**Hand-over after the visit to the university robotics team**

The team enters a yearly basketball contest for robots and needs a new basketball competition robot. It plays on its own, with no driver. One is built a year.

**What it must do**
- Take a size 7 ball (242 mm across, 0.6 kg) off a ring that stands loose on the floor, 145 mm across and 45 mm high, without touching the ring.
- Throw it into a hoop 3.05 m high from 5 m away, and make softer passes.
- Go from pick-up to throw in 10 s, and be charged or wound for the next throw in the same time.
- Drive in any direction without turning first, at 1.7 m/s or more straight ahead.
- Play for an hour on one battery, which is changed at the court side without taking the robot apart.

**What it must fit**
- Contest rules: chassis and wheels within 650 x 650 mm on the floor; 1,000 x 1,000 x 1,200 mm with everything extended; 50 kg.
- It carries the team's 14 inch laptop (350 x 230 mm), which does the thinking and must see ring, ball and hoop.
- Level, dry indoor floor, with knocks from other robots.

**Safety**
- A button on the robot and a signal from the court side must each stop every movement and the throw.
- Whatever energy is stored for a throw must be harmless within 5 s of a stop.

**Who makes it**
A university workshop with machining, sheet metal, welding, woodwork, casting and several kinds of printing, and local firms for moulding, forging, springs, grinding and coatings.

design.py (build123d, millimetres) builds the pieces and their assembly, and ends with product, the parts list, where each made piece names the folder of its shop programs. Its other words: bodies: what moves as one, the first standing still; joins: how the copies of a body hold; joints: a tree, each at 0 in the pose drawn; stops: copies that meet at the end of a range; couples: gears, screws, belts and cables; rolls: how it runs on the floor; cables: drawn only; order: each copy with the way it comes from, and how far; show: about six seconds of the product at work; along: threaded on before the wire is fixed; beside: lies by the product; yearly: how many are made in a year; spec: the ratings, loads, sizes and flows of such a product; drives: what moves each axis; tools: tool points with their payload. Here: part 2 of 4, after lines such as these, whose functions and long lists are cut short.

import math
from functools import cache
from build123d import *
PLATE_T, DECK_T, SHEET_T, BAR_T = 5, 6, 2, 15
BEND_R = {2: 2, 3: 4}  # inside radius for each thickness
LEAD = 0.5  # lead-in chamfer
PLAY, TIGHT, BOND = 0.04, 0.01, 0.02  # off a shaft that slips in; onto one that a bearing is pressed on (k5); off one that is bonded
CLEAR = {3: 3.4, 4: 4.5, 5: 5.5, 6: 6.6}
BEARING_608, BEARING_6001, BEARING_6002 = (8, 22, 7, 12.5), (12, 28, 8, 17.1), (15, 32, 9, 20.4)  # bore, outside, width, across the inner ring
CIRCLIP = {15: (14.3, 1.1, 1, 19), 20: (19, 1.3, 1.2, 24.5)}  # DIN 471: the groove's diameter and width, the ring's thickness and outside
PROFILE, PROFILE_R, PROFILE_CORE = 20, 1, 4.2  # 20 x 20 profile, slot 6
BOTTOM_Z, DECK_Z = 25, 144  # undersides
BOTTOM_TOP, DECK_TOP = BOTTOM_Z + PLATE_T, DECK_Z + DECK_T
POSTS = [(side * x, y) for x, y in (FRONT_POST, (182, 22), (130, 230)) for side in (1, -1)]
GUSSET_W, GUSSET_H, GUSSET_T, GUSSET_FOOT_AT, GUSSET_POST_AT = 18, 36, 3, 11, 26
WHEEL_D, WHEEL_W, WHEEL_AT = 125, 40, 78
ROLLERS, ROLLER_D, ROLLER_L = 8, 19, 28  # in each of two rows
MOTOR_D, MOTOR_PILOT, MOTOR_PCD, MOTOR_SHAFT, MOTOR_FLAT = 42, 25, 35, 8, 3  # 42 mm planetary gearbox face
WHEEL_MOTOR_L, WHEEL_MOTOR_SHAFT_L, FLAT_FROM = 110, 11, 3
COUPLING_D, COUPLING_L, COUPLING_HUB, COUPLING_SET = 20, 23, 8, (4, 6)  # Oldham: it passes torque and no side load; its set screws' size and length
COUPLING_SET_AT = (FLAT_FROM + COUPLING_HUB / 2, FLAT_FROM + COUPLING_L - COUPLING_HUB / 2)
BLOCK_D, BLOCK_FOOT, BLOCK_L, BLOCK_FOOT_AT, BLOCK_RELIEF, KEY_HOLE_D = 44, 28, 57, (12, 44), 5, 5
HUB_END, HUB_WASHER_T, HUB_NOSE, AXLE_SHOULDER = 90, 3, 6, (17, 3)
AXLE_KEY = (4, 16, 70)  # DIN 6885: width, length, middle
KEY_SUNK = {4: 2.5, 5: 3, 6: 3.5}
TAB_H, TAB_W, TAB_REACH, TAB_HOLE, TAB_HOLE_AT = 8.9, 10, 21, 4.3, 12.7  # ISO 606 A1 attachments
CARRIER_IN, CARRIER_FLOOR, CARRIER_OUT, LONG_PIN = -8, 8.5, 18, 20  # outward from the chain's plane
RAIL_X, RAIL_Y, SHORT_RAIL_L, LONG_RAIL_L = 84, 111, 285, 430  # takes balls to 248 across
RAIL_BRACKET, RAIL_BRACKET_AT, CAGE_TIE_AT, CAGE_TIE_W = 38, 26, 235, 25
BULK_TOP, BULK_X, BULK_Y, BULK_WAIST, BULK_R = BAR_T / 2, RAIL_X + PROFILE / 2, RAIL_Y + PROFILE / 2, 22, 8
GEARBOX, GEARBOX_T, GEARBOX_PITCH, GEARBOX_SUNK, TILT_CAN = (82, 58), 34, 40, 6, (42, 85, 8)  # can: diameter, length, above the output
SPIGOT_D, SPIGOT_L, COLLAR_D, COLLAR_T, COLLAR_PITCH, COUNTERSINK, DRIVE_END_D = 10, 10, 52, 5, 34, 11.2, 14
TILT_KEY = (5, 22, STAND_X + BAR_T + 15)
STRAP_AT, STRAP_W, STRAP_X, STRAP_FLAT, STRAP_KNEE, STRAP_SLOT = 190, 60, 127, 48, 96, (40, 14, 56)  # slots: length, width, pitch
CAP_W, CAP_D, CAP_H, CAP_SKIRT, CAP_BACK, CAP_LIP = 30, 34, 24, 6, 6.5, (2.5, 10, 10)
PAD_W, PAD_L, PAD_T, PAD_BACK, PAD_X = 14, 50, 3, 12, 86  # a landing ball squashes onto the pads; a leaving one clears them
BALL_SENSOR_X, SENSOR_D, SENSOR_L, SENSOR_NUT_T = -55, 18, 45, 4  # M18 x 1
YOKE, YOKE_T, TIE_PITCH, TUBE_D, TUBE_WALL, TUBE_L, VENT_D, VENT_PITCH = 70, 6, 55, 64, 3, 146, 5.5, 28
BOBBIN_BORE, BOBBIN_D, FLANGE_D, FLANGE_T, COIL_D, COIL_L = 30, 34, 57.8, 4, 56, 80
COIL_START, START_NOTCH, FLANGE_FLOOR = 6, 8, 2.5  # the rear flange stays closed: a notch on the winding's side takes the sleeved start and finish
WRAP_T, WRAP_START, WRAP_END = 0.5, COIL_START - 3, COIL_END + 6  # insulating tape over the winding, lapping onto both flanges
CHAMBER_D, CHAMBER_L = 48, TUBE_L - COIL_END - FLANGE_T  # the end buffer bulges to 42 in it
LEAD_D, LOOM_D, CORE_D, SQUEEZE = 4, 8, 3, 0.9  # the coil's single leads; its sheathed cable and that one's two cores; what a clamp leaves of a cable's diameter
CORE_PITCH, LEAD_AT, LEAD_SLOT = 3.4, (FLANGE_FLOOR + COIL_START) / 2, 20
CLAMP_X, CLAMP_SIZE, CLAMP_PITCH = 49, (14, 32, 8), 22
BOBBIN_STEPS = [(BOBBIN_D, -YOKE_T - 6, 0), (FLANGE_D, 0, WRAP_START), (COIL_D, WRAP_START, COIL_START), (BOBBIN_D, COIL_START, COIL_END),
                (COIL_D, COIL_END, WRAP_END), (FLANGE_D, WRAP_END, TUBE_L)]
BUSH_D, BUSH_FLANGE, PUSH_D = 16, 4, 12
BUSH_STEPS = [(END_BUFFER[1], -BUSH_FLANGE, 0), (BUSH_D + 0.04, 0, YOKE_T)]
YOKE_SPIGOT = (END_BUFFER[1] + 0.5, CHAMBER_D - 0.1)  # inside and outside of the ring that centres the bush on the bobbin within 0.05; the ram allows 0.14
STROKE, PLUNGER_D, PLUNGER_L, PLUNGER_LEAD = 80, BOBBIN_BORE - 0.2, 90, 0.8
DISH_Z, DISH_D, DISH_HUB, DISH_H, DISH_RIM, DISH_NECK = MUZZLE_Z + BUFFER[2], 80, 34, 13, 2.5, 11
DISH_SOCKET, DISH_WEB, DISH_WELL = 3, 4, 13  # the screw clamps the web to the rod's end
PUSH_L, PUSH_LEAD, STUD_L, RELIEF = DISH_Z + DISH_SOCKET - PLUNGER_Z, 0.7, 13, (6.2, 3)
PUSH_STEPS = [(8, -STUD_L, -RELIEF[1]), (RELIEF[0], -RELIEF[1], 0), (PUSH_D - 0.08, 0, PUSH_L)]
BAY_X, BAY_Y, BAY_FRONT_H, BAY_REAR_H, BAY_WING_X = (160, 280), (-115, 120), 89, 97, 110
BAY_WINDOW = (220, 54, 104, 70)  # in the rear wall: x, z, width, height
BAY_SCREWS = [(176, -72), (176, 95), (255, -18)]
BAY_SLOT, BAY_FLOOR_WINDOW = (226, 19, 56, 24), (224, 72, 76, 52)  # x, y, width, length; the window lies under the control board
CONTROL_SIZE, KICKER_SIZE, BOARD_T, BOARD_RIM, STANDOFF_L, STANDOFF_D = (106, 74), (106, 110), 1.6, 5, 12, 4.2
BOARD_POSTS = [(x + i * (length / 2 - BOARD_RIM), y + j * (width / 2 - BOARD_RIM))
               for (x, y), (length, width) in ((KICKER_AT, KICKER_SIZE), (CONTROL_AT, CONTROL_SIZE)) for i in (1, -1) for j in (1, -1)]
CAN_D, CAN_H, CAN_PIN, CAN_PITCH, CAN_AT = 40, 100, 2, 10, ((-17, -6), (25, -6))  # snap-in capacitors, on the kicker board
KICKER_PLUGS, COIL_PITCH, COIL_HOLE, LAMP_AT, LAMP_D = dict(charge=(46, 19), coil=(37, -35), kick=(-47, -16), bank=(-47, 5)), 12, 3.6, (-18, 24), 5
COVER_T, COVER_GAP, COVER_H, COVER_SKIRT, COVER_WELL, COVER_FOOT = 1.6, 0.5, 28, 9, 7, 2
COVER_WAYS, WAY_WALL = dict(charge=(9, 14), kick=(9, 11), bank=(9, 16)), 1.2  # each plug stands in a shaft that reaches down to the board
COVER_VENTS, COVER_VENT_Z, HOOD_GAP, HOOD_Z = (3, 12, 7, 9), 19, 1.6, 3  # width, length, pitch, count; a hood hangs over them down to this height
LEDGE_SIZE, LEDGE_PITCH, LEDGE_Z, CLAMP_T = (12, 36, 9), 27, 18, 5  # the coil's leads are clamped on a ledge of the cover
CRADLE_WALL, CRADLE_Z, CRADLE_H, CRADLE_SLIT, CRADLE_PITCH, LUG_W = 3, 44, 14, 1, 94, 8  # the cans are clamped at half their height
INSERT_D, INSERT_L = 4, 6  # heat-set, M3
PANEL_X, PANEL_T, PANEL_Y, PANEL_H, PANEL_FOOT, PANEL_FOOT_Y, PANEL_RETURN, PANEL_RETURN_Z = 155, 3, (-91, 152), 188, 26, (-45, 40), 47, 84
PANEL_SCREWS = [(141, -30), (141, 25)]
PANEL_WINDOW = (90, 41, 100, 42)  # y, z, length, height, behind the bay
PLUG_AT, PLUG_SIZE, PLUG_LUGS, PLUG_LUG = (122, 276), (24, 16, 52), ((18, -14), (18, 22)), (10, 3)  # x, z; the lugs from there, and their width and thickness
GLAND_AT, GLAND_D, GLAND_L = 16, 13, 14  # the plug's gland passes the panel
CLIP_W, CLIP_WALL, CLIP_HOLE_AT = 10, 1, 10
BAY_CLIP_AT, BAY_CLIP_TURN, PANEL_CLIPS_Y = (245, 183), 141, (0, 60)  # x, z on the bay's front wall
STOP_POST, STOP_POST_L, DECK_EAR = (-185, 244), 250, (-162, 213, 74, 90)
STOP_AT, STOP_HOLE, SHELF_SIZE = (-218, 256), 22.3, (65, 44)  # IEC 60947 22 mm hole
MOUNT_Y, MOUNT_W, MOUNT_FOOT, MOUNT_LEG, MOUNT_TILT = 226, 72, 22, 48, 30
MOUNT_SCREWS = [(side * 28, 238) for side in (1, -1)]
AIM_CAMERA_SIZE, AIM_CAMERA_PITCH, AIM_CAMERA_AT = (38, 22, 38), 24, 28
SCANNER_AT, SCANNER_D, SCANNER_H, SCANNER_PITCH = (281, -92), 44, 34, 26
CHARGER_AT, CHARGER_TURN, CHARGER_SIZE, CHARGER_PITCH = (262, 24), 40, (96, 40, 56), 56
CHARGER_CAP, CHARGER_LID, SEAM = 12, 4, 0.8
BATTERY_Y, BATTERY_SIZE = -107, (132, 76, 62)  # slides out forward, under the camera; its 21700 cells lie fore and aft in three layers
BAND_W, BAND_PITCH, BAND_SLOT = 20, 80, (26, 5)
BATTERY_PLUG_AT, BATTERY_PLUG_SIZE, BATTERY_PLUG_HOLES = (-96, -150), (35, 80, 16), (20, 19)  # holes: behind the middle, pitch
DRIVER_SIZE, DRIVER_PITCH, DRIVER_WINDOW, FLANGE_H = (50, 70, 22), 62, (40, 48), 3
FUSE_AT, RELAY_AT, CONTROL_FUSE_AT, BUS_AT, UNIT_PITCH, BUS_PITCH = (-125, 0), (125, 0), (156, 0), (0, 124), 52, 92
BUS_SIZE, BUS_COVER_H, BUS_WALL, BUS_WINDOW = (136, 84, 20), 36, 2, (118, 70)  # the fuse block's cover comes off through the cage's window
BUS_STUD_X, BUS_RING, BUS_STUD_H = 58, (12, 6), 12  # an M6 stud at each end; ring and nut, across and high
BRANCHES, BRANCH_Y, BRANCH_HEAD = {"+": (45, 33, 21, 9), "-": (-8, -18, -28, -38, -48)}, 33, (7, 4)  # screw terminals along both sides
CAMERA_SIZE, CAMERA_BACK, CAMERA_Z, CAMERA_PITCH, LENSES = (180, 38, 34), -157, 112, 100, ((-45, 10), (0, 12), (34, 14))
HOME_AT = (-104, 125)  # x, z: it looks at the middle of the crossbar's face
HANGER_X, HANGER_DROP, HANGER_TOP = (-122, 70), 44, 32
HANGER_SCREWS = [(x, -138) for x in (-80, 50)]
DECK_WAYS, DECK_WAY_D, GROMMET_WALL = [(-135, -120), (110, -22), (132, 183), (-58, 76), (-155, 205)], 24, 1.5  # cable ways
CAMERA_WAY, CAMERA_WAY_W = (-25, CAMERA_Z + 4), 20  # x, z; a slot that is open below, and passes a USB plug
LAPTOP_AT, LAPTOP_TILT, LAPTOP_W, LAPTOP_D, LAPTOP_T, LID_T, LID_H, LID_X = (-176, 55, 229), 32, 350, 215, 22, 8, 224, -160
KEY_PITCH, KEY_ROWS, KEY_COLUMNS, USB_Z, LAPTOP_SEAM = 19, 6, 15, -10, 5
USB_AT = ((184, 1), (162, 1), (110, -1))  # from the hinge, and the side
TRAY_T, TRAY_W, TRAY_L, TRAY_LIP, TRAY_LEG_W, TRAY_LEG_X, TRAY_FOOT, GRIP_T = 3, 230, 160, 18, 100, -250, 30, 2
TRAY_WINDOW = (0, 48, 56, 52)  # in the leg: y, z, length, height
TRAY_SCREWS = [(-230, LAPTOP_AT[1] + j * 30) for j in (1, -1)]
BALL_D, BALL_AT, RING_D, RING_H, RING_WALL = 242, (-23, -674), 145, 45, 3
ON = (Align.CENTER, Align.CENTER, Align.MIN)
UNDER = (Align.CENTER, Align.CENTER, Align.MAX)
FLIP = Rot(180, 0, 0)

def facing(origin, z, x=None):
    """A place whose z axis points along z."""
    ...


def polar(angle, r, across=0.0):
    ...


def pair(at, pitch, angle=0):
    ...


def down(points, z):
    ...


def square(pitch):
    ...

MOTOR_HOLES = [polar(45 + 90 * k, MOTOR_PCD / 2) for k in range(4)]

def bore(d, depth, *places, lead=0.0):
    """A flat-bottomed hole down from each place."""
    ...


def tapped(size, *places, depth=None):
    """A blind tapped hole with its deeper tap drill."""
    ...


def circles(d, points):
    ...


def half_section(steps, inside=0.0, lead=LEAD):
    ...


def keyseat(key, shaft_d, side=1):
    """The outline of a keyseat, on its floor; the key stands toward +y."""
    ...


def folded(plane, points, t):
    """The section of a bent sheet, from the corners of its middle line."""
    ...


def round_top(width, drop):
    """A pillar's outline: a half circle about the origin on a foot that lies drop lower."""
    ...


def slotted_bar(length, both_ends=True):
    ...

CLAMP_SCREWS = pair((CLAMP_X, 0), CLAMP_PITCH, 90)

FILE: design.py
def make_cage_strap():
    foot = BULK_X + SHEET_T / 2
    half = [(STRAP_X, STRAP_FLAT), (foot, STRAP_KNEE), (foot, BULK_Y)]
    with BuildPart() as strap:
        extrude(folded(Plane.XY, [(x, -y) for x, y in reversed(half)] + half, SHEET_T), STRAP_W / 2, both=True)
        bore(CLEAR[4], SHEET_T, *[facing((BULK_X + SHEET_T, side * RAIL_Y, 0), (1, 0, 0)) for side in (1, -1)])
        with BuildSketch(Plane.YZ.offset(STRAP_X)), GridLocations(STRAP_SLOT[2], 0, 2, 1):
            SlotOverall(*STRAP_SLOT[:2], rotation=90)
        extrude(amount=SHEET_T, both=True, mode=Mode.SUBTRACT)
    return strap.part


def make_cage_tie():
    """Keeps a landing ball from wedging the long rails apart."""
    with BuildPart() as tie:
        with BuildSketch():
            RectangleRounded(2 * BULK_X, CAGE_TIE_W, 3)
            circles(CLEAR[4], pair((0, 0), 2 * RAIL_X))
        extrude(amount=GUSSET_T)
    return tie.part


def make_rail_cap():
    """The ball rolls over it into the cage; its skirt keeps it square on the rail."""
    with BuildPart() as cap:
        with Locations((0, CAP_BACK, -CAP_SKIRT)):
            Box(CAP_W, CAP_D, CAP_H + CAP_SKIRT, align=(Align.CENTER, Align.MAX, Align.MIN))
        fillet(cap.edges().filter_by(Axis.X).group_by(Axis.Z)[-1], 16)
        fillet([e for e in cap.edges() if abs(e.center().X) > CAP_W / 4 and e.center().Z > -CAP_SKIRT + 1], 4)
        with BuildSketch(*[Plane.YZ.offset(side * (CAP_W - CAP_LIP[0]) / 2) for side in (1, -1)]):  # a lip hangs on each side
            with Locations((CAP_BACK - CAP_LIP[1], -CAP_SKIRT)):
                SlotOverall(2 * CAP_LIP[2], CAP_LIP[1], rotation=90)
        extrude(amount=CAP_LIP[0] / 2, both=True)
        Box(PROFILE + 0.6, PROFILE + 0.6, CAP_SKIRT, align=UNDER, mode=Mode.SUBTRACT)
        with Locations((0, 0, CAP_H)):
            CounterBoreHole(CLEAR[5] / 2, 4.6, CAP_H - 8)
    return cap.part


def make_landing_pad():
    with BuildPart() as pad:
        with BuildSketch():
            RectangleRounded(PAD_W, PAD_L, 3)
        extrude(amount=PAD_T)
    return pad.part


def yoke_plate(hole):
    with BuildPart() as plate:
        with BuildSketch():
            RectangleRounded(YOKE, YOKE, 6)
            circles(CLEAR[5], square(TIE_PITCH))
            circles(hole, [(0, 0)])
        extrude(amount=YOKE_T)
    return plate.part


def make_rear_yoke():
    return yoke_plate(BOBBIN_D + 0.4)


def make_front_yoke():
    """Its spigot sits in the bobbin's chamber, so that the ram's two guides are in line. The vents let the air out ahead of the plunger."""
    inside, outside = YOKE_SPIGOT
    with BuildPart() as yoke:
        add(yoke_plate(BUSH_D))
        Cylinder(outside / 2, BUSH_FLANGE, align=UNDER)
        chamfer(yoke.edges().sort_by(Axis.Z)[0], LEAD)
        bore(inside, BUSH_FLANGE, (0, 0, 0))
        bore(VENT_D, YOKE_T + BUSH_FLANGE, *down(square(VENT_PITCH), YOKE_T))
    return yoke.part


TUBE_STEPS = [(TUBE_D, 0, TUBE_L)]


def lead_slot(width, x):
    """The way of the coil's leads, as seen along x."""
    with BuildSketch(Plane.YZ.offset(x)) as slot:
        with Locations((0, LEAD_AT)):
            add(round_top(width, LEAD_AT))
        Rectangle(width, width, align=(Align.CENTER, Align.MAX), mode=Mode.SUBTRACT)
    return slot.sketch


def make_yoke_tube():
    """Its slot is open at the rear, so that it slides on over the coil and past the leads."""
    with BuildPart() as tube:
        revolve(half_section(TUBE_STEPS, TUBE_D - 2 * TUBE_WALL))
        extrude(lead_slot(LEAD_SLOT, 0), TUBE_D, mode=Mode.SUBTRACT)
    return tube.part


def lead_grip(top):
    """A groove that squeezes the cable's sheath, and the screws' holes."""
    bore(SQUEEZE * LOOM_D, CLAMP_SIZE[0], facing((CLAMP_X + CLAMP_SIZE[0] / 2, 0, LEAD_AT), (1, 0, 0)))
    bore(CLEAR[4], top + YOKE_T, *[(x, y, top) for x, y in CLAMP_SCREWS])


def make_lead_guard():
    """Its nose lines the tube's slot down to the bobbin, so that the cores touch no steel; z = 0 is the rear yoke's face."""
    back, mouth = YOKE / 2 + 1, CLAMP_X - CLAMP_SIZE[0] / 2
    with BuildPart() as guard:
        extrude(lead_slot(LEAD_SLOT - 0.8, 0), mouth - 1)
        Cylinder(FLANGE_D / 2 + 0.2, LEAD_SLOT, align=ON, mode=Mode.SUBTRACT)
        with Locations((back, 0, LEAD_AT)):
            Box(mouth + CLAMP_SIZE[0] - back, CLAMP_SIZE[1], LEAD_AT + YOKE_T, align=(Align.MIN, Align.CENTER, Align.MAX))
        with BuildSketch(Plane.YZ), Locations((0, LEAD_AT)):
            SlotCenterToCenter(CORE_PITCH, CORE_D + 0.6)
        extrude(amount=mouth, mode=Mode.SUBTRACT)
        lead_grip(LEAD_AT)
    return guard.part


def make_lead_clamp():
    with BuildPart() as clamp:
        with Locations((CLAMP_X, 0, LEAD_AT)):
            Box(*CLAMP_SIZE, align=ON)
        fillet(clamp.edges().filter_by(Axis.Z), 2)
        lead_grip(LEAD_AT + CLAMP_SIZE[2])
    return clamp.part


def start_notch():
    with BuildSketch(Plane.YZ.offset(BOBBIN_D / 2)) as notch:
        with Locations((0, FLANGE_FLOOR)):
            Rectangle(START_NOTCH, COIL_START - FLANGE_FLOOR, align=(Align.CENTER, Align.MIN))
        fillet(notch.vertices().group_by(Axis.Y)[0], START_NOTCH / 4)
    return notch.sketch


def make_bobbin():
    with BuildPart() as bobbin:
        revolve(half_section(BOBBIN_STEPS))
        bore(BOBBIN_BORE, TUBE_L, Pos(0, 0, BOBBIN_STEPS[0][1]) * FLIP, lead=LEAD)
        bore(CHAMBER_D, CHAMBER_L, (0, 0, TUBE_L), lead=LEAD)
        extrude(start_notch(), BOBBIN_D, mode=Mode.SUBTRACT)
    return bobbin.part


def make_coil_wrap():
    with BuildPart() as wrap:
        revolve(half_section([(COIL_D + 2 * WRAP_T, WRAP_START, WRAP_END)], COIL_D, lead=0))
        extrude(start_notch(), BOBBIN_D, mode=Mode.SUBTRACT)
    return wrap.part


def make_guide_bush():
    with BuildPart() as bush:
        revolve(half_section(BUSH_STEPS))
        bore(PUSH_D, YOKE_T + BUSH_FLANGE, (0, 0, YOKE_T), lead=LEAD)
    return bush.part


PLUNGER_STEPS = [(PLUNGER_D, -PLUNGER_L, 0)]


def make_plunger():
    with BuildPart() as plunger:
        revolve(half_section(PLUNGER_STEPS, lead=PLUNGER_LEAD))
        tapped(8, (0, 0, 0))
    return plunger.part


def make_push_rod():
    with BuildPart() as rod:
        revolve(half_section(PUSH_STEPS, lead=PUSH_LEAD))
        tapped(6, (0, 0, PUSH_L))
    return rod.part


DISH_RISE = DISH_H + BALL_D / 2 - math.sqrt((BALL_D / 2) ** 2 - (DISH_D / 2) ** 2)
DISH_BACK = [(DISH_HUB / 2 - LEAD, 0), (DISH_HUB / 2, LEAD), (DISH_HUB / 2, DISH_NECK), (DISH_D / 2, DISH_RISE - DISH_RIM), (DISH_D / 2, DISH_RISE)]


def make_dish():
    """Its face has the ball's radius, and its hub lands on the buffer."""
    with BuildPart() as dish:
        with BuildSketch(Plane.XZ):
            with BuildLine():
                Polyline((0, DISH_H), (0, 0), *DISH_BACK)
                RadiusArc(DISH_BACK[-1], (0, DISH_H), BALL_D / 2)
            make_face()
        revolve()
        bore(PUSH_D, DISH_SOCKET, FLIP, lead=LEAD)
        with Locations((0, 0, DISH_RISE)):
            CounterBoreHole(CLEAR[6] / 2, DISH_WELL / 2, DISH_RISE - DISH_SOCKET - DISH_WEB, DISH_RISE)
    return dish.part


# ======== Panels and trays; z = 0 is the deck's top
PLUG = facing((PLUG_AT[0], PANEL_Y[0], PLUG_AT[1]), (0, -1, 0), (1, 0, 0))
LOOM_Z = PLUG_AT[1] + GLAND_AT
BAY_CLIP = facing((BAY_CLIP_AT[0], BAY_Y[0], BAY_CLIP_AT[1]), (0, -1, 0), (1, 0, 0)) * Rot(0, 0, BAY_CLIP_TURN)
CLIPS = [BAY_CLIP, *[facing((PANEL_X, y, LOOM_Z), (-1, 0, 0), (0, 1, 0)) for y in PANEL_CLIPS_Y]]
BAY_CLIP_HOLE, *PANEL_TAPS = [Pos(0, 0, -DECK_TOP) * at for at in [clip * Pos(0, CLIP_HOLE_AT) for clip in CLIPS] + [PLUG * Pos(*lug) for lug in PLUG_LUGS]]


def make_bay():
    mid, width = SHEET_T / 2, BAY_X[1] - BAY_X[0]
    front, rear = BAY_Y[0] + mid, BAY_Y[1] - mid
    with BuildPart() as bay:
        extrude(folded(Plane.YZ.offset(BAY_X[0]), [(front, BAY_FRONT_H), (front, mid), (rear, mid), (rear, BAY_REAR_H)], SHEET_T), width, dir=(1, 0, 0))
        with Locations((BAY_WING_X, BAY_Y[0], BAY_FRONT_H)):
            Box(BAY_X[0] - BAY_WING_X, SHEET_T, BAY_FRONT_H - 5 * SHEET_T, align=(Align.MIN, Align.MIN, Align.MAX))
        fillet([e for e in bay.edges().filter_by(Axis.Y) if e.center().Z >= BAY_FRONT_H - 1], 4)
        with BuildSketch(Plane.XZ.offset(-BAY_Y[1])):
            with Locations(BAY_WINDOW[:2]):
                RectangleRounded(*BAY_WINDOW[2:], 4)
        extrude(amount=SHEET_T, mode=Mode.SUBTRACT)
        with BuildSketch():
            for x, y, *size in (BAY_SLOT, BAY_FLOOR_WINDOW):
                with Locations((x, y)):
                    RectangleRounded(*size, 8)
        extrude(amount=SHEET_T, mode=Mode.SUBTRACT)
        for d, points in ((CLEAR[4], BAY_SCREWS), (STANDOFF_D, BOARD_POSTS), (10, POSTS[2:3])):
            bore(d, SHEET_T, *[(x, y, SHEET_T) for x, y in points])
        bore(STANDOFF_D, SHEET_T, BAY_CLIP_HOLE)
    return bay.part


def make_side_panel():
    mid, turn = PANEL_T / 2, BEND_R[PANEL_T] + PANEL_T
    x, front = PANEL_X + mid, PANEL_Y[0] + mid
    with BuildPart() as panel:
        with Locations((PANEL_X, PANEL_Y[0] + turn, 2 * turn)):
            Box(PANEL_T, PANEL_Y[1] - PANEL_Y[0] - turn, PANEL_H - 2 * turn, align=Align.MIN)
        with Locations((PANEL_X, PANEL_Y[0] + turn, 0)):  # keeps the wall clear of the return's bend
            Box(PANEL_T, 2 * turn, PANEL_RETURN_Z, align=Align.MIN, mode=Mode.SUBTRACT)
        extrude(folded(Plane.XZ.offset(-PANEL_FOOT_Y[1]), [(x, 3 * turn), (x, mid), (PANEL_X - PANEL_FOOT, mid)], PANEL_T), PANEL_FOOT_Y[1] - PANEL_FOOT_Y[0], dir=(0, -1, 0))
        extrude(folded(Plane.XY.offset(PANEL_RETURN_Z), [(x, front + 3 * turn), (x, front), (PANEL_X - PANEL_RETURN, front)], PANEL_T), PANEL_H - PANEL_RETURN_Z, dir=(0, 0, 1))
        top = [e for e in panel.edges() if e.center().Z > PANEL_H - 1 and e.length < PANEL_T + 0.1]
        fillet([e for e in top if e.center().Y > PANEL_Y[1] - 1 or e.center().X < PANEL_X - PANEL_RETURN + 1], 6)
        bore(CLEAR[4], PANEL_T, *[(px, py, PANEL_T) for px, py in PANEL_SCREWS])
        with BuildSketch(Plane.YZ.offset(PANEL_X)), Locations(PANEL_WINDOW[:2]):
            RectangleRounded(*PANEL_WINDOW[2:], 8)
        extrude(amount=PANEL_T, mode=Mode.SUBTRACT)
        bore(3, PANEL_T, *PANEL_TAPS)
        bore(GLAND_D + 1, PANEL_T, Pos(0, 0, -DECK_TOP) * PLUG * Pos(0, GLAND_AT))
    return panel.part


def make_camera_hanger():
    """Hangs under the deck: z = 0 is the deck's underside."""
    mid = SHEET_T / 2
    line = [(CAMERA_BACK + mid, -HANGER_DROP), (CAMERA_BACK + mid, -mid), (CAMERA_BACK + HANGER_TOP, -mid)]
    with BuildPart() as hanger:
        extrude(folded(Plane.YZ.offset(HANGER_X[0]), line, SHEET_T), HANGER_X[1] - HANGER_X[0], dir=(1, 0, 0))
        bore(CLEAR[4], SHEET_T, *HANGER_SCREWS)
        bore(CLEAR[4], SHEET_T, *[facing((side * CAMERA_PITCH / 2, CAMERA_BACK, CAMERA_Z - DECK_Z), (0, -1, 0)) for side in (1, -1)])
        with BuildSketch(Plane.XZ.offset(-CAMERA_BACK)):
            with Locations((HOME_AT[0], HOME_AT[1] - DECK_Z)):
                Circle((SENSOR_D + 0.5) / 2)
            with Locations((CAMERA_WAY[0], CAMERA_WAY[1] - DECK_Z)):
                add(round_top(CAMERA_WAY_W, HANGER_DROP))
        extrude(amount=-SHEET_T, mode=Mode.SUBTRACT)
    return hanger.part


MOUNT_KNEE = Pos(0, MOUNT_Y, SHEET_T / 2) * Rot(MOUNT_TILT - 90, 0, 0)
MOUNT_FACE = MOUNT_KNEE * Pos(0, -AIM_CAMERA_AT, SHEET_T / 2)


def make_camera_mount():
    """Holds the aiming camera, which looks up between the long rails at the hoop."""
    lean, high = polar(90 + MOUNT_TILT, MOUNT_LEG)
    line = [(MOUNT_Y + MOUNT_FOOT, SHEET_T / 2), (MOUNT_Y, SHEET_T / 2), (MOUNT_Y + lean, SHEET_T / 2 + high)]
    with BuildPart() as mount:
        extrude(folded(Plane.YZ, line, SHEET_T), MOUNT_W / 2, both=True)
        bore(CLEAR[4], SHEET_T, *[Pos(x, y, SHEET_T) for x, y in MOUNT_SCREWS], *[MOUNT_FACE * Pos(x, y) for x, y in pair((0, 0), AIM_CAMERA_PITCH)])
    return mount.part


def make_stop_post():
    return slotted_bar(STOP_POST_L)


def make_stop_shelf():
    with BuildPart() as shelf:
        with BuildSketch():
            with Locations((STOP_POST[0] + PROFILE / 2, STOP_AT[1])):
                RectangleRounded(*SHELF_SIZE, 4, align=(Align.MAX, Align.CENTER))
            circles(STOP_HOLE, [STOP_AT])
            circles(CLEAR[5], [STOP_POST])
        extrude(amount=PLATE_T)
    return shelf.part


LAPTOP = Plane(LAPTOP_AT, x_dir=(-math.cos(math.radians(LAPTOP_TILT)), 0, math.sin(math.radians(LAPTOP_TILT))), z_dir=(math.sin(math.radians(LAPTOP_TILT)), 0, math.cos(math.radians(LAPTOP_TILT))))

def make_laptop_tray():
    mid = TRAY_T / 2
    bed = -LAPTOP_T - GRIP_T - mid

    def side_view(along, up):
        p = LAPTOP.from_local_coords((along, 0, up))
        return p.X, p.Z - DECK_TOP

    knee = (side_view(0, bed)[0] - TRAY_LEG_X) / math.cos(math.radians(LAPTOP_TILT))
    bed_plane = Plane((Pos(0, -LAPTOP_AT[1], -DECK_TOP) * LAPTOP.location) * Pos(0, 0, bed))
    with BuildPart() as tray:
        extrude(folded(Plane.XZ, [side_view(-mid, bed + TRAY_LIP), side_view(-mid, bed), side_view(TRAY_L, bed)], TRAY_T), TRAY_W / 2, both=True)
        with BuildSketch(bed_plane):  # frees the leg, with a relief on each side
            with Locations((knee - 5 * TRAY_T, 0)):
                Rectangle(TRAY_L, TRAY_LEG_W + 4 * TRAY_T, align=(Align.MIN, Align.CENTER))
        extrude(amount=TRAY_T, both=True, mode=Mode.SUBTRACT)
        leg = [side_view(knee - 8 * TRAY_T, bed), side_view(knee, bed), (TRAY_LEG_X, mid), (TRAY_LEG_X + TRAY_FOOT, mid)]
        extrude(folded(Plane.XZ, leg, TRAY_T), TRAY_LEG_W / 2, both=True)
        with BuildSketch(Plane.YZ.offset(TRAY_LEG_X)), Locations(TRAY_WINDOW[:2]):
            RectangleRounded(*TRAY_WINDOW[2:], 8)
        extrude(amount=TRAY_T, both=True, mode=Mode.SUBTRACT)
        bore(CLEAR[4], TRAY_T, *[(x, y - LAPTOP_AT[1], TRAY_T) for x, y in TRAY_SCREWS])
        with BuildSketch(bed_plane):  # ways for the driver
            with Locations(*[((side_view(0, bed)[0] - x) / math.cos(math.radians(LAPTOP_TILT)), y - LAPTOP_AT[1]) for x, y in TRAY_SCREWS]):
                Circle(5)
        extrude(amount=TRAY_T, both=True, mode=Mode.SUBTRACT)
    return tray.part


def board_holes(size):
    return GridLocations(size[0] - 2 * BOARD_RIM, size[1] - 2 * BOARD_RIM, 2, 2)


def board(size):
    with BuildPart() as pcb:
        with BuildSketch():
            RectangleRounded(*size, 2)
            with board_holes(size):
                Circle(1.6, mode=Mode.SUBTRACT)
        extrude(amount=BOARD_T)
    return pcb.part


def make_control_board():
    return board(CONTROL_SIZE)


def make_kicker_board():
    with BuildPart() as pcb:
        add(board(KICKER_SIZE))
        bore(CAN_PIN, BOARD_T, *[(x, y, BOARD_T) for at in CAN_AT for x, y in pair(at, CAN_PITCH, 90)])
        bore(COIL_HOLE, BOARD_T, *[(x, y, BOARD_T) for x, y in pair(KICKER_PLUGS["coil"], COIL_PITCH, 90)])
    return pcb.part


LEDGE = Pos(KICKER_SIZE[0] / 2 + COVER_GAP + COVER_T + LEDGE_SIZE[0] / 2, KICKER_PLUGS["coil"][1], LEDGE_Z)
CRADLE = Pos((CAN_AT[0][0] + CAN_AT[1][0]) / 2, CAN_AT[0][1])
CAN_SPAN = CAN_AT[1][0] - CAN_AT[0][0]
COVER_INSERTS = ([LEDGE * Pos(x, y) for x, y in pair((0, 0), LEDGE_PITCH, 90)]
                 + [CRADLE * facing((x, -CRADLE_SLIT / 2, CRADLE_Z + CRADLE_H / 2), (0, 1, 0)) for x, _ in pair((0, 0), CRADLE_PITCH)])


def lead_grooves(d, length):
    """Along x, inward from the ledge's outer end."""
    bore(d, length, *[facing((LEDGE_SIZE[0] / 2, y, 0), (1, 0, 0)) for _, y in pair((0, 0), COIL_PITCH, 90)])


def half_cradle(start, lug_t):
    """One half of the clamp round both cans, on the side of +y."""
    with BuildPart() as half:
        with BuildSketch(Plane.XY.offset(start)):
            SlotCenterToCenter(CAN_SPAN, CAN_D + 2 * CRADLE_WALL)
        extrude(amount=CRADLE_Z + CRADLE_H - start)
        with Locations((0, 0, CRADLE_Z)):
            Box(CRADLE_PITCH + LUG_W, CRADLE_SLIT + 2 * lug_t, CRADLE_H, align=ON)
        split(bisect_by=Plane.ZX.offset(CRADLE_SLIT / 2))
        bore(CAN_D, CAN_H, *down(pair((0, 0), CAN_SPAN), CAN_H))
    return half.part


def make_kicker_cover():
    """No straight way leads through it to the charged board. It also holds the capacitors and the coil's leads; z = 0 is the board's top."""
    inside = [size + 2 * COVER_GAP for size in KICKER_SIZE]
    post = 2 * (BOARD_RIM + COVER_GAP + COVER_T) + COVER_WELL
    width, length, pitch, count = COVER_VENTS
    rear, hood = inside[1] / 2 + COVER_T, (Align.CENTER, Align.MIN, Align.MIN)
    with BuildPart() as ledge:
        Box(*LEDGE_SIZE, align=UNDER)
        fillet(ledge.edges().filter_by(Axis.Z).group_by(Axis.X)[-1], 2)
        lead_grooves(SQUEEZE * LEAD_D, LEDGE_SIZE[0])
    with BuildPart() as cover:
        with BuildSketch(Plane.XY.offset(-COVER_SKIRT)):
            RectangleRounded(inside[0] + 2 * COVER_T, inside[1] + 2 * COVER_T, 2 + COVER_T)
        extrude(amount=COVER_SKIRT + COVER_H)
        with BuildSketch():
            RectangleRounded(*inside, 2)
        extrude(amount=-COVER_SKIRT, mode=Mode.SUBTRACT)
        with BuildSketch():  # the room for the parts leaves a post in each corner, and the plugs' shafts
            Rectangle(*inside)
            with GridLocations(*inside, 2, 2):
                RectangleRounded(post, post, COVER_WELL / 2 + COVER_T, mode=Mode.SUBTRACT)
            for name, (across_x, across_y) in COVER_WAYS.items():
                x, y = KICKER_PLUGS[name]
                with Locations((x + math.copysign(BOARD_RIM, x), y)):
                    RectangleRounded(across_x + 2 * (WAY_WALL + BOARD_RIM), across_y + 2 * WAY_WALL, 2 + WAY_WALL, mode=Mode.SUBTRACT)
        extrude(amount=COVER_H - COVER_T, mode=Mode.SUBTRACT)
        with Locations((0, 0, COVER_H)), board_holes(KICKER_SIZE):
            CounterBoreHole(CLEAR[3] / 2, COVER_WELL / 2, COVER_H - COVER_FOOT, COVER_H)
        with BuildSketch():
            for name, size in COVER_WAYS.items():
                with Locations(KICKER_PLUGS[name]):
                    RectangleRounded(*size, 2)
        extrude(amount=COVER_H, mode=Mode.SUBTRACT)
        bore(CAN_D + 2 * COVER_GAP, COVER_T, *down(CAN_AT, COVER_H))
        bore(LAMP_D + 2 * COVER_GAP, COVER_T, (*LAMP_AT, COVER_H))
        with Locations((0, rear, HOOD_Z)):
            Box(count * pitch + 2 * COVER_T, HOOD_GAP + COVER_T, COVER_H - HOOD_Z, align=hood)
            Box(count * pitch, HOOD_GAP, COVER_H - COVER_T - HOOD_Z, align=hood, mode=Mode.SUBTRACT)
        with BuildSketch(Plane.XZ.offset(-rear)):
            with Locations((0, COVER_VENT_Z)), GridLocations(pitch, 0, count, 1):
                SlotOverall(length, width, rotation=90)
        extrude(amount=COVER_T, mode=Mode.SUBTRACT)
        add(LEDGE * ledge.part)
        bore(LEAD_D + COVER_GAP, COVER_T, *[LEDGE * facing((-LEDGE_SIZE[0] / 2, y, 0), (1, 0, 0)) for _, y in pair((0, 0), COIL_PITCH, 90)])
        add(CRADLE * Rot(0, 0, 180) * half_cradle(COVER_H, LEDGE_SIZE[2]))
        bore(INSERT_D, INSERT_L + 1.5, *COVER_INSERTS)
    return cover.part


def make_board_clamp():
    """Squeezes the coil's leads on the cover's ledge, so that no pull reaches their solder joints."""
    with BuildPart() as clamp:
        Box(LEDGE_SIZE[0] - 2 * COVER_GAP, LEDGE_SIZE[1], CLAMP_T + CRADLE_SLIT, align=ON)
        fillet(clamp.edges().filter_by(Axis.Z), 2)
        lead_grooves(SQUEEZE * LEAD_D, LEDGE_SIZE[0])
        bore(CLEAR[3], CLAMP_T + CRADLE_SLIT, *down(pair((0, 0), LEDGE_PITCH, 90), CLAMP_T + CRADLE_SLIT))
    return clamp.part


def make_can_clamp():
    with BuildPart() as clamp:
        add(half_cradle(CRADLE_Z, CLAMP_T))
        bore(CLEAR[3], CLAMP_T, *[facing((x, CRADLE_SLIT / 2 + CLAMP_T, CRADLE_Z + CRADLE_H / 2), (0, 1, 0)) for x, _ in pair((0, 0), CRADLE_PITCH)])
    return clamp.part


# ======== Standard parts
SOCKET_KEY = {3: 2.5, 4: 3, 5: 4, 6: 5}


def hex_socket(across, top, depth):
    with BuildSketch(Plane.XY.offset(top - depth)) as socket:
        RegularPolygon(across / 2, 6, major_radius=False)
    return socket.sketch


@cache
def cap_screw(size, length):  # ISO 4762
    head = {3: 5.5, 4: 7, 5: 8.5, 6: 10}[size]
    with BuildPart() as screw:
        revolve(half_section([(size, -length, 0), (head, 0, size)], lead=0.1 * size))
        extrude(hex_socket(SOCKET_KEY[size], size, 0.55 * size), size, mode=Mode.SUBTRACT)
    return screw.part


@cache
def button_screw(size, length):  # ISO 7380
    head, high = {3: (5.7, 1.65), 4: (7.6, 2.2), 6: (10.5, 3.3)}[size]
    with BuildPart() as screw:
        with BuildSketch(Plane.XZ):
            with BuildLine():
                Polyline((0.22 * head, high), (0, high), (0, -length), (0.4 * size, -length), (size / 2, 0.1 * size - length), (size / 2, 0), (head / 2, 0), (head / 2, 0.15 * high))
                RadiusArc((head / 2, 0.15 * high), (0.22 * head, high), -0.55 * head)
            make_face()
        revolve()
        extrude(hex_socket(0.62 * size, high, 0.6 * high), size, mode=Mode.SUBTRACT)
    return screw.part


@cache
def flat_screw(size, length):  # ISO 10642
    high = (COUNTERSINK - size) / 2
    with BuildPart() as screw:
        with BuildSketch(Plane.XZ):
            Polygon((0, 0), (0, -length), (0.4 * size, -length), (size / 2, 0.1 * size - length), (size / 2, -high), (COUNTERSINK / 2, 0), align=None)
        revolve()
        extrude(hex_socket(0.6 * size, 0, 0.6 * high), size, mode=Mode.SUBTRACT)
    return screw.part


@cache
def hex_screw(size, length, across=10, high=4):  # ISO 4017
    with BuildPart() as screw:
        with BuildSketch():
            RegularPolygon(across / 2, 6, major_radius=False)
        extrude(amount=high)
        revolve(half_section([(size, -length, high)], lead=0.1 * size))
    return screw.part


def make_insert():
    with BuildPart() as insert:
        revolve(half_section([(INSERT_D, -INSERT_L, 0)], 3, lead=0))
    return insert.part


def threaded_rod(size, length):
    with BuildPart() as rod:
        revolve(half_section([(size, -length, 0)]))
    return rod.part


@cache
def set_screw(size, length):  # ISO 4026
    with BuildPart() as screw:
        revolve(half_section([(size, -length, 0)], lead=0.1 * size))
        extrude(hex_socket(size / 2, 0, 0.4 * length), size, mode=Mode.SUBTRACT)
    return screw.part


@cache
def ring(inside, outside, high, lead=0.0):
    with BuildPart() as part:
        Cylinder(outside / 2, high, align=ON)
        if inside:
            Hole(inside / 2)
        if lead:
            chamfer(part.edges().filter_by(GeomType.CIRCLE), lead)
    return part.part


def inner_ring(bearing):
    return ring(bearing[0], bearing[3], bearing[2], 0.3)


def outer_ring(bearing):
    return ring(bearing[3] + 0.1, bearing[1], bearing[2], 0.3)


@cache
def key(width, length):  # DIN 6885 A
    with BuildPart() as part:
        extrude(keyseat((width, length, 0), 2 * KEY_SUNK[width]), width)
    return part.part


@cache
def slot_nut():
    """M4 nut for slot 6; z = 0 is the profile's face, y runs along the slot."""
    half = [(2.9, -0.4), (2.9, -1.8), (5, -1.8), (5, -3.3), (3.3, -5)]
    with BuildPart() as nut:
        with BuildSketch(Plane.XZ):
            Polygon(*[(-x, z) for x, z in half], *reversed(half), align=None)
        extrude(amount=5, both=True)
        Hole(2)
    return nut.part


@cache
def thin_nut(size, across):
    with BuildPart() as nut:
        with BuildSketch():
            RegularPolygon(across / 2, 6, major_radius=False, rotation=30)
            Circle(size / 2, mode=Mode.SUBTRACT)
        extrude(amount=SENSOR_NUT_T)
    return nut.part


def make_lock_nut():  # ISO 7040 M5
    with BuildPart() as nut:
        with BuildSketch():
            RegularPolygon(4, 6, major_radius=False)
        extrude(amount=4.7)
        Cylinder(3.7, 6.2, align=ON)
        Hole(2.5)
    return nut.part


@cache
def slab(length, width, high):
    with BuildPart() as part:
        Box(length, width, high, align=ON)
    return part.part


def grommet(opening, sheet):
    """Lines an opening in a sheet that lies on z = 0, with a lip on each face."""
    with BuildPart() as part:
        extrude(opening, sheet)
        for z in (-GROMMET_WALL, sheet):
            extrude(offset(opening, GROMMET_WALL, mode=Mode.PRIVATE).moved(Pos(0, 0, z)), GROMMET_WALL)
        extrude(offset(opening, -GROMMET_WALL, mode=Mode.PRIVATE), 3 * sheet, both=True, mode=Mode.SUBTRACT)
    return part.part


def corner_bracket(foot, high, foot_at, post_at):
    with BuildPart() as bracket:
        with BuildSketch(Plane.XZ):
            Polygon((0, 0), (foot, 0), (foot, GUSSET_T), (GUSSET_T, high), (0, high), align=None)
        extrude(amount=GUSSET_W / 2, both=True)
        with Locations((GUSSET_T, 0, GUSSET_T)):
            Box(foot, GUSSET_W - 2 * GUSSET_T, high, align=(Align.MIN, Align.CENTER, Align.MIN), mode=Mode.SUBTRACT)
        bore(CLEAR[4], GUSSET_T, Pos(foot_at, 0, GUSSET_T), facing((GUSSET_T, 0, post_at), (1, 0, 0)))
    return bracket.part


@cache
def circlip(shaft_d):  # DIN 471
    groove_d, _, thick, outside = CIRCLIP[shaft_d]
    with BuildPart() as clip:
        with BuildSketch():
            Circle(outside / 2)
            with Locations(*pair((outside / 2, 0), 6, 90)):
                Circle(2.2)
                Circle(0.9, mode=Mode.SUBTRACT)
            Circle(groove_d / 2, mode=Mode.SUBTRACT)
            Rectangle(outside, 2, align=(Align.MIN, Align.CENTER), mode=Mode.SUBTRACT)
        extrude(amount=thick)
    return clip.part


# ======== Bought drive parts
MOTOR_THREAD = 10


def gearmotor(length):
    """Gearbox, motor and encoder cap behind the face z = 0."""
    gearbox, cap = 38, 14
    steps = [(MOTOR_D - 4, -length, cap - length), (MOTOR_D, cap - length, -gearbox - 3), (MOTOR_D - 2, -gearbox - 3, -gearbox), (MOTOR_D, -gearbox, 0), (MOTOR_PILOT - PLAY, 0, 2)]
    with BuildPart() as case:
        revolve(half_section(steps))
        with Locations((0, MOTOR_D / 2 - 4, cap / 2 - length)):  # keyed socket for motor and encoder
            Box(16, 9, 10, align=(Align.CENTER, Align.MIN, Align.CENTER))
        bore(MOTOR_SHAFT + 0.06, 18, (0, 0, 2))
        bore(4, MOTOR_THREAD, *MOTOR_HOLES)
    return case.part


def output_shaft(length):
    with BuildPart() as shaft:
        revolve(half_section([(MOTOR_SHAFT - 0.02, -15.9, length)]))
        with Locations((0, MOTOR_FLAT, FLAT_FROM)):
            Box(MOTOR_SHAFT, MOTOR_SHAFT, length, align=(Align.CENTER, Align.MIN, Align.MIN), mode=Mode.SUBTRACT)
    return shaft.part


def make_coupling():
    start, end = FLAT_FROM, FLAT_FROM + COUPLING_L
    steps = [(COUPLING_D, start, start + COUPLING_HUB), (COUPLING_D - 1, start + COUPLING_HUB, end - COUPLING_HUB), (COUPLING_D, end - COUPLING_HUB, end)]
    with BuildPart() as coupling:
        revolve(half_section(steps))
        with BuildSketch(Plane.XY.offset(start), Plane.XY.offset(end - COUPLING_HUB - 0.5)):
            Circle(MOTOR_SHAFT / 2)
            with Locations((0, MOTOR_FLAT + BOND)):
                Rectangle(MOTOR_SHAFT, MOTOR_SHAFT, align=(Align.CENTER, Align.MIN), mode=Mode.SUBTRACT)
        extrude(amount=COUPLING_HUB + 0.5, mode=Mode.SUBTRACT)
        bore(COUPLING_SET[0], COUPLING_D / 2, *[facing((0, COUPLING_D / 2, z), (0, 1, 0)) for z in COUPLING_SET_AT])
    return coupling.part


def keyed_bore(d, key_w, length, start):
    """A hub's bore with its DIN 6885 keyway toward +y."""
    bore(d, length, Pos(0, 0, start) * FLIP, Pos(0, 0, start + length), lead=LEAD)
    if key_w:
        with Locations((0, 0, start)):
            Box(key_w + PLAY, key_top(d, key_w) + 0.3, length, align=(Align.CENTER, Align.MIN, Align.MIN), mode=Mode.SUBTRACT)


def key_top(shaft_d, key_w):
    return shaft_d / 2 - KEY_SUNK[key_w] + key_w


ROLLER_R = (WHEEL_D - ROLLER_D) / 2
ROWS = [(WHEEL_AT + side * (WHEEL_W - ROLLER_D) / 2, (side + 1) * 90 / ROLLERS) for side in (-1, 1)]  # height and turn of each row


def make_omni_wheel():
    with BuildPart() as wheel:
        for z, turn in ROWS:
            with BuildSketch(Plane.XY.offset(z)):
                Circle(WHEEL_D / 2 - 3)
                with PolarLocations(ROLLER_R, ROLLERS, turn):
                    Rectangle(ROLLER_D + 2, ROLLER_L, mode=Mode.SUBTRACT)
                with PolarLocations(30, ROLLERS):
                    Circle(6, mode=Mode.SUBTRACT)
            extrude(amount=4, both=True)
        revolve(half_section([(AXLE_SHOULDER[0], BLOCK_L, BLOCK_L + HUB_NOSE), (32, BLOCK_L + HUB_NOSE, HUB_END)]))
        bore(24, WHEEL_W / 2, (0, 0, HUB_END + WHEEL_W / 2))
        keyed_bore(BEARING_6001[0], AXLE_KEY[0], HUB_END - BLOCK_L, BLOCK_L)
    return wheel.part


def make_omni_rollers():
    end_r = math.sqrt((WHEEL_D / 2) ** 2 - (ROLLER_L / 2) ** 2) - ROLLER_R
    with BuildPart() as roller:
        with BuildSketch():
            with BuildLine():
                Polyline((end_r, ROLLER_L / 2), (0, ROLLER_L / 2), (0, -ROLLER_L / 2), (end_r, -ROLLER_L / 2))
                ThreePointArc((end_r, -ROLLER_L / 2), (ROLLER_D / 2, 0), (end_r, ROLLER_L / 2))
            make_face()
        revolve(axis=Axis.Y)
    with BuildPart() as rollers:
        for z, turn in ROWS:
            with Locations((0, 0, z)), PolarLocations(ROLLER_R, ROLLERS, turn):
                add(roller.part)
    return rollers.part


def set_screw_at(chain, length):
    return (length + chain["tooth_w"]) / 2


def sprocket(chain, teeth, hub, length, shaft_d, key_w, set_size, seat_at=90):
    """Teeth on z = 0, hub and set screw toward +z and +y; without a key, the bore has a flat."""
    r, seat = chain["pitch"] / 2 / math.sin(math.pi / teeth), chain["roller"] / 2 + 0.1
    with BuildPart() as wheel:
        with BuildSketch():
            Circle(r + 0.6 * seat)
            with PolarLocations(r, teeth, seat_at):
                Circle(seat, mode=Mode.SUBTRACT)
                Polygon((-0.45 * seat, 0.89 * seat), (-0.45 * seat, -0.89 * seat), (seat, -1.55 * seat), (seat, 1.55 * seat), align=None, mode=Mode.SUBTRACT)
        extrude(amount=chain["tooth_w"])
        Cylinder(hub / 2, length, align=ON)
        keyed_bore(shaft_d, key_w, length, 0)
        if not key_w:
            with Locations((0, MOTOR_FLAT + BOND, 0)):
                Box(shaft_d, shaft_d / 2, length, align=(Align.CENTER, Align.MIN, Align.MIN))
        bore(set_size, hub / 2, facing((0, hub / 2, set_screw_at(chain, length)), (0, 1, 0)))
    return wheel.part


def link_plate(chain, high):
    with BuildSketch() as plate:
        SlotCenterToCenter(chain["pitch"], 0.7 * high if chain["waisted"] else high)
        if chain["waisted"]:
            with GridLocations(chain["pitch"], 0, 2, 1):
                Circle(high / 2)
    return plate.sketch


def pin_end(chain):
    return chain["inner"] / 2 + 2 * chain["plate_t"] + 1.2


def roller_chain(chain, teeth, links, attached=False):
    """A closed loop in the plane z = 0, from a sprocket at the origin to one on +x."""
    p, t = chain["pitch"], chain["plate_t"]
    r, run = p / 2 / math.sin(math.pi / teeth), (links - teeth) // 2
    half = [(k * p, r) for k in range(run)] + [(run * p + polar(90 - 360 * k / teeth, r)[0], polar(90 - 360 * k / teeth, r)[1]) for k in range(teeth // 2)]
    pins = half + [(run * p - x, -y) for x, y in half]
    places = [Pos((a[0] + b[0]) / 2, (a[1] + b[1]) / 2) * Rot(0, 0, math.degrees(math.atan2(b[1] - a[1], b[0] - a[0]))) for a, b in zip(pins, pins[1:] + pins[:1])]
    carried = links - teeth // 4 - 1  # the inner link under the carrier, between the two joining links
    inner_z, outer_z = chain["inner"] / 2, chain["inner"] / 2 + t + 0.2
    inner_plate, outer_plate = (link_plate(chain, high) for high in chain["plate_h"])
    with BuildPart() as inner:
        for z in (inner_z, -inner_z - t):
            extrude(inner_plate.moved(Pos(0, 0, z)), t)
        with GridLocations(p, 0, 2, 1):
            Cylinder(chain["roller"] / 2, chain["inner"])
    with BuildPart() as outer:
        for z in (outer_z, -outer_z - t):
            extrude(outer_plate.moved(Pos(0, 0, z)), t)
        with GridLocations(p, 0, 2, 1):
            Cylinder(chain["pin"] / 2, 2 * pin_end(chain))
    with BuildPart() as tabbed:
        add(outer.part)
        with Locations((0, 0, -outer_z)):
            Box(TAB_W, TAB_H, t, align=(Align.CENTER, Align.MIN, Align.MAX))
        with Locations((0, TAB_H, -outer_z)):
            Box(TAB_W, t, TAB_REACH - outer_z, align=(Align.CENTER, Align.MAX, Align.MAX))
        bore(TAB_HOLE, t, facing((0, TAB_H, -TAB_HOLE_AT), (0, 1, 0)))
    kinds = [(tabbed if attached else outer) if (k - carried) % 2 else inner for k in range(links)]
    for side in (1, -1) * attached:
        with BuildPart() as joining:
            add(outer.part)
            with Locations((side * p / 2, 0, 0)):
                Cylinder(chain["pin"] / 2, LONG_PIN, align=ON)
            with Locations((side * p / 2, 0, CARRIER_OUT + 0.4)):  # the clip, outside the carrier
                Cylinder(4, 0.8, align=ON)
        kinds[carried + side] = joining
    with BuildPart() as loop:
        add([place * kind.part for place, kind in zip(places, kinds)])
    return loop.part


WORM_BORE, WORM_DEPTH = 24, GEARBOX_T - 3
GEARBOX_END = GEARBOX[0] - GEARBOX[1] / 2


def make_tilt_motor():
    """Worm gearbox on z = 0 with its motor toward +x."""
    with BuildPart() as case:
        with BuildSketch():
            with Locations((GEARBOX_END, 0)):
                RectangleRounded(*GEARBOX, 4, align=(Align.MAX, Align.CENTER))
        extrude(amount=GEARBOX_T)
        with Locations(facing((GEARBOX_END, TILT_CAN[2], GEARBOX_T / 2), (1, 0, 0))):
            Cylinder(TILT_CAN[0] / 2, TILT_CAN[1], align=ON)
        bore(WORM_BORE + 0.06, WORM_DEPTH, FLIP)
        with Locations(*[(x, y, GEARBOX_T) for x, y in square(GEARBOX_PITCH)]):
            CounterBoreHole(CLEAR[5] / 2, 5, GEARBOX_SUNK, GEARBOX_T)
    return case.part


def make_tilt_output():
    with BuildPart() as sleeve:
        Cylinder(WORM_BORE / 2, WORM_DEPTH - 0.1, align=ON)
        keyed_bore(DRIVE_END_D, TILT_KEY[0], WORM_DEPTH - 0.1, 0)
    return sleeve.part


# ======== Bought electrics
def seam(case, *planes):
    """A fine groove round a case, where its shells meet."""
    for face in [section(case.part, plane, mode=Mode.PRIVATE) for plane in planes]:
        extrude(face - offset(face, -SEAM, mode=Mode.PRIVATE), SEAM / 2, both=True, mode=Mode.SUBTRACT)


def flanged_unit(size, pitch, studs, stud_d=6):
    """A case on a foot with two M3 holes along y, and terminals on top."""
    width, length, high = size
    with BuildPart() as unit:
        Box(width, pitch + 8, FLANGE_H, align=ON)
        Box(width, length, high, align=ON)
        fillet(unit.edges().filter_by(Axis.Z), 2)
        bore(CLEAR[3], FLANGE_H, *[(x, y, FLANGE_H) for x, y in pair((0, 0), pitch, 90)])
        with Locations(*[(x, y, high) for x, y in studs]):
            Cylinder(stud_d / 2, STUD_H, align=ON)
    return unit.part


STUD_H = 5
DRIVER_BODY, DRIVER_PLUGS = (DRIVER_SIZE[0], DRIVER_PITCH - 10, DRIVER_SIZE[2]), dict(power=(-14, -17), motor=(14, -17), can_in=(14, 17), can_out=(-14, 17))
FUSE_BODY, FUSE_STUDS = (24, 42, 20), [(0, -14), (0, 14)]
RELAY_BODY, RELAY_STUDS = (32, 40, 40), [(-8, 13), (-8, -13), (10, 14), (10, -14), (7, 0)]  # make, common, the coil's two, break
RESISTOR_BODY, RESISTOR_STUDS, RADIO_BODY = (16, 30, 15), [(0, 10), (0, -10)], (24, 30, 20)
BUS_SKIRT_Z = BUS_SIZE[2] + BUS_RING[1] + 0.5
LATCH_W, LATCH_T, LATCH_Z, LATCH_BARB = 16, 1.5, 10, 0.6  # an arm at each end of the cover catches in the block
BLADES = [(x, row * 15) for row in (1, -1) for x in BRANCHES["+"]]


def make_fuse_block():
    """The fused side lies toward +x and the negative bus toward -x, with a wall between them and a rib beside each fused terminal."""
    length, width, high = BUS_SIZE
    with BuildPart() as block:
        Box(*BUS_SIZE, align=ON)
        Box(16, BUS_PITCH + 8, FLANGE_H, align=ON)
        fillet(block.edges().filter_by(Axis.Z), 2)
        bore(CLEAR[3], FLANGE_H, *down(pair((0, 0), BUS_PITCH, 90), FLANGE_H))
        with Locations(*down(pair((0, 0), length), LATCH_Z)):
            Box(2 * LATCH_T, LATCH_W + 1, 4, align=UNDER, mode=Mode.SUBTRACT)
        with Locations(*down(pair((0, 0), 2 * BUS_STUD_X), high)):
            Cylinder(BUS_RING[0] / 2, BUS_RING[1], align=ON)
            Cylinder(3, BUS_STUD_H, align=ON)
        with Locations(*[(x, row * BRANCH_Y, high) for row in (1, -1) for x in BRANCHES["+"] + BRANCHES["-"]]):
            Cylinder(BRANCH_HEAD[0] / 2, BRANCH_HEAD[1], align=ON)
        with Locations(*down(BLADES[:-2] + BLADES[-1:], high)):  # seven ISO 8820-3 blade fuses
            Box(5, 19, 12, align=ON)
        with Locations((0, 0, high)):
            Box(BUS_WALL, width - 2 * BUS_WALL, BUS_COVER_H - BUS_WALL - high, align=ON)
        with Locations(*[(x + 6, row * (width / 2 - 7), high) for row in (1, -1) for x in BRANCHES["+"]]):
            Box(1.5, 14, BUS_SKIRT_Z - high, align=ON)
    return block.part


def make_fuse_cover():
    """The leads leave under its skirt."""
    length, width, _ = BUS_SIZE
    with BuildPart() as cover:
        with BuildSketch(Plane.XY.offset(BUS_SKIRT_Z)):
            RectangleRounded(length, width, 2 * BUS_WALL)
        extrude(amount=BUS_COVER_H - BUS_SKIRT_Z)
        offset(amount=-BUS_WALL, openings=cover.faces().sort_by(Axis.Z)[0])
        with BuildSketch(Plane.XZ):
            with Locations((length / 2, 0)):
                Polygon((0, LATCH_Z - 3), (LATCH_T, LATCH_Z - 3), (LATCH_T, BUS_COVER_H), (0, BUS_COVER_H), (0, LATCH_Z), (-LATCH_BARB, LATCH_Z), align=None)
            mirror(about=Plane.YZ)
        extrude(amount=LATCH_W / 2, both=True)
    return cover.part


def make_battery():
    with BuildPart() as pack:
        Box(*BATTERY_SIZE, align=ON)
        fillet(pack.edges(), 5)
    return pack.part


def make_battery_strap():
    """A loop round the pack and through the bottom plate; z = 0 is the plate's top."""
    with BuildPart() as band:
        with BuildSketch(Plane.YZ) as section:
            with Locations((0, -PLATE_T - GRIP_T)):
                RectangleRounded(BATTERY_SIZE[1] + 2 * GRIP_T, BATTERY_SIZE[2] + PLATE_T + 2 * GRIP_T, GRIP_T, align=(Align.CENTER, Align.MIN))
            with Locations((0, -PLATE_T)):
                Rectangle(BATTERY_SIZE[1], BATTERY_SIZE[2] + PLATE_T, align=(Align.CENTER, Align.MIN), mode=Mode.SUBTRACT)
        extrude(section.sketch, BAND_W / 2, both=True)
    return band.part


def make_battery_plug():
    """Both halves, mated; the one toward -y is the pack's."""
    width, length, high = BATTERY_PLUG_SIZE
    with BuildPart() as plug:
        Box(*BATTERY_PLUG_SIZE, align=ON)
        fillet(plug.edges().filter_by(Axis.Y), 2)
        with Locations((0, 0, high)):
            Box(width, 1, 2, mode=Mode.SUBTRACT)
        bore(CLEAR[3], high, *[(x, y, high) for x, y in pair((0, BATTERY_PLUG_HOLES[0]), BATTERY_PLUG_HOLES[1])])
    return plug.part


def make_charger():
    with BuildPart() as case:
        Box(*CHARGER_SIZE, align=ON)
        fillet(case.edges().filter_by(Axis.Z), 3)
        bore(4, 8, *[Pos(x, y) * FLIP for x, y in pair((0, 0), CHARGER_PITCH)])
        bore(12, 6, facing((6, -CHARGER_SIZE[1] / 2, 36), (0, -1, 0)))  # recess of the voltage trimmer
        seam(case, Plane.YZ.offset(CHARGER_SIZE[0] / 2 - CHARGER_CAP), Plane.XY.offset(CHARGER_SIZE[2] - CHARGER_LID))
    return case.part


def make_range_sensor():
    with BuildPart() as case:
        revolve(half_section([(SCANNER_D - 4, -SCANNER_H, -14), (SCANNER_D, -14, 0)], lead=2))
        bore(4, 9, *pair((0, 0), SCANNER_PITCH, 90))
    return case.part


def camera_case(size, pitch, lenses):
    """Back on z = 0, lenses toward +z."""
    width, deep, high = size
    with BuildPart() as case:
        with BuildSketch():
            RectangleRounded(width, high, 8)
        extrude(amount=deep)
        for x, d in lenses:
            bore(d, 2, (x, 0, deep), lead=1)
        bore(4, 8, *[Pos(x, y) * FLIP for x, y in pair((0, 0), pitch)])
    return case.part


def make_photo_switch():
    with BuildPart() as case:
        revolve(half_section([(SENSOR_D, 0, SENSOR_L)]))
        bore(SENSOR_D - 4, 1, (0, 0, SENSOR_L))
    return case.part


def make_capacitor():
    with BuildPart() as can:
        revolve(half_section([(CAN_D, 0, 5), (CAN_D - 2, 5, 8), (CAN_D, 8, CAN_H)], lead=1.5))
        bore(CAN_D - 8, 0.6, (0, 0, CAN_H))
        with Locations(*pair((0, 0), CAN_PITCH, 90)):
            Box(1.5, 0.8, 4, align=UNDER)
    return can.part


def make_coil_plug():
    """Back on z = 0, long side along y."""
    width, high, length = PLUG_SIZE
    with BuildPart() as plug:
        with BuildSketch():
            RectangleRounded(width, length, 8)
        extrude(amount=high)
        fillet(plug.edges().group_by(Axis.Z)[-1], 6)
        with Locations((0, 0, high)):
            Box(width, 1, 2, mode=Mode.SUBTRACT)
        with BuildSketch():
            with Locations(*[(x - PLUG_LUG[0] / 2, y) for x, y in PLUG_LUGS]):
                SlotCenterToCenter(PLUG_LUG[0], PLUG_LUG[0])
            circles(CLEAR[3], PLUG_LUGS)
        extrude(amount=PLUG_LUG[1])
        with Locations((0, GLAND_AT)):
            Cylinder(GLAND_D / 2, GLAND_L, align=UNDER)
    return plug.part


def make_cable_clip():
    """A P-clip on a wall z = 0; the cable runs along x."""
    r = LOOM_D / 2 + CLIP_WALL
    with BuildPart() as clip:
        with BuildSketch(Plane.YZ):
            Rectangle(CLIP_HOLE_AT + CLIP_W / 2, 2 * CLIP_WALL, align=Align.MIN)
            with Locations((0, r)):
                Circle(r)
                Circle(LOOM_D / 2, mode=Mode.SUBTRACT)
        extrude(amount=CLIP_W / 2, both=True)
        bore(CLEAR[3], 2 * CLIP_WALL, (0, CLIP_HOLE_AT, 2 * CLIP_WALL))
    return clip.part


CLINCH_D, CLINCH_H = 6.3, 1.5


def make_clinch_nut():
    """Its knurled shank bites into a sheet that lies under z = 0."""
    with BuildPart() as nut:
        revolve(half_section([(CLINCH_D, -SHEET_T - CLINCH_H, -SHEET_T), (STANDOFF_D + 0.1, -SHEET_T, -0.6)], 3, lead=0))
    return nut.part


def make_stop_button():
    """The panel's outer face is z = 0."""
    with BuildPart() as button:
        revolve(half_section([(22, -38, 0), (29, 0, 6), (18, 6, 14), (40, 14, 26)], lead=0))
        fillet(button.edges().group_by(Axis.Z)[-1], 7)
    return button.part


def make_main_switch():
    """The panel's inner face is z = 0."""
    with BuildPart() as switch:
        Box(30, 18, 22, align=UNDER)
        revolve(half_section([(12, 0, 12), (5, 12, 28)]))
        with Locations(*[(x, y, -22) for x, y in pair((0, 0), 18)]):
            Cylinder(3, STUD_H, align=UNDER)
    return switch.part


USB_SIZE = (12, 4.6, 12)
USB_SOCKETS = [facing((x, side * LAPTOP_W / 2, USB_Z), (0, side, 0), (1, 0, 0)) for x, side in USB_AT]


def make_laptop_base():
    """Keyboard face on z = 0, hinge edge on x = 0."""
    with BuildPart() as base:
        with BuildSketch():
            RectangleRounded(LAPTOP_D, LAPTOP_W, 10, align=(Align.MIN, Align.CENTER))
        extrude(amount=-LAPTOP_T)
        chamfer(base.edges().group_by(Axis.Z)[0], 4)
        with BuildSketch(Plane.XZ):  # the underside rises toward the front edge
            Polygon((TRAY_L + 4, -LAPTOP_T), (LAPTOP_D + 1, -LAPTOP_T), (LAPTOP_D + 1, 9 - LAPTOP_T), align=None)
        extrude(amount=LAPTOP_W, both=True, mode=Mode.SUBTRACT)
        with BuildSketch():
            with Locations((76, 0)):
                RectangleRounded(KEY_ROWS * KEY_PITCH + 4, KEY_COLUMNS * KEY_PITCH + 4, 3)
                with GridLocations(KEY_PITCH, KEY_PITCH, KEY_ROWS, KEY_COLUMNS):
                    Rectangle(KEY_PITCH - 3, KEY_PITCH - 3, mode=Mode.SUBTRACT)
            with Locations((174, 0)):
                RectangleRounded(54, 92, 3)
        extrude(amount=-1.5, mode=Mode.SUBTRACT)
        seam(base, Plane.XY.offset(-LAPTOP_SEAM))
        with Locations(*USB_SOCKETS):
            Box(*USB_SIZE, align=UNDER, mode=Mode.SUBTRACT)
    return base.part
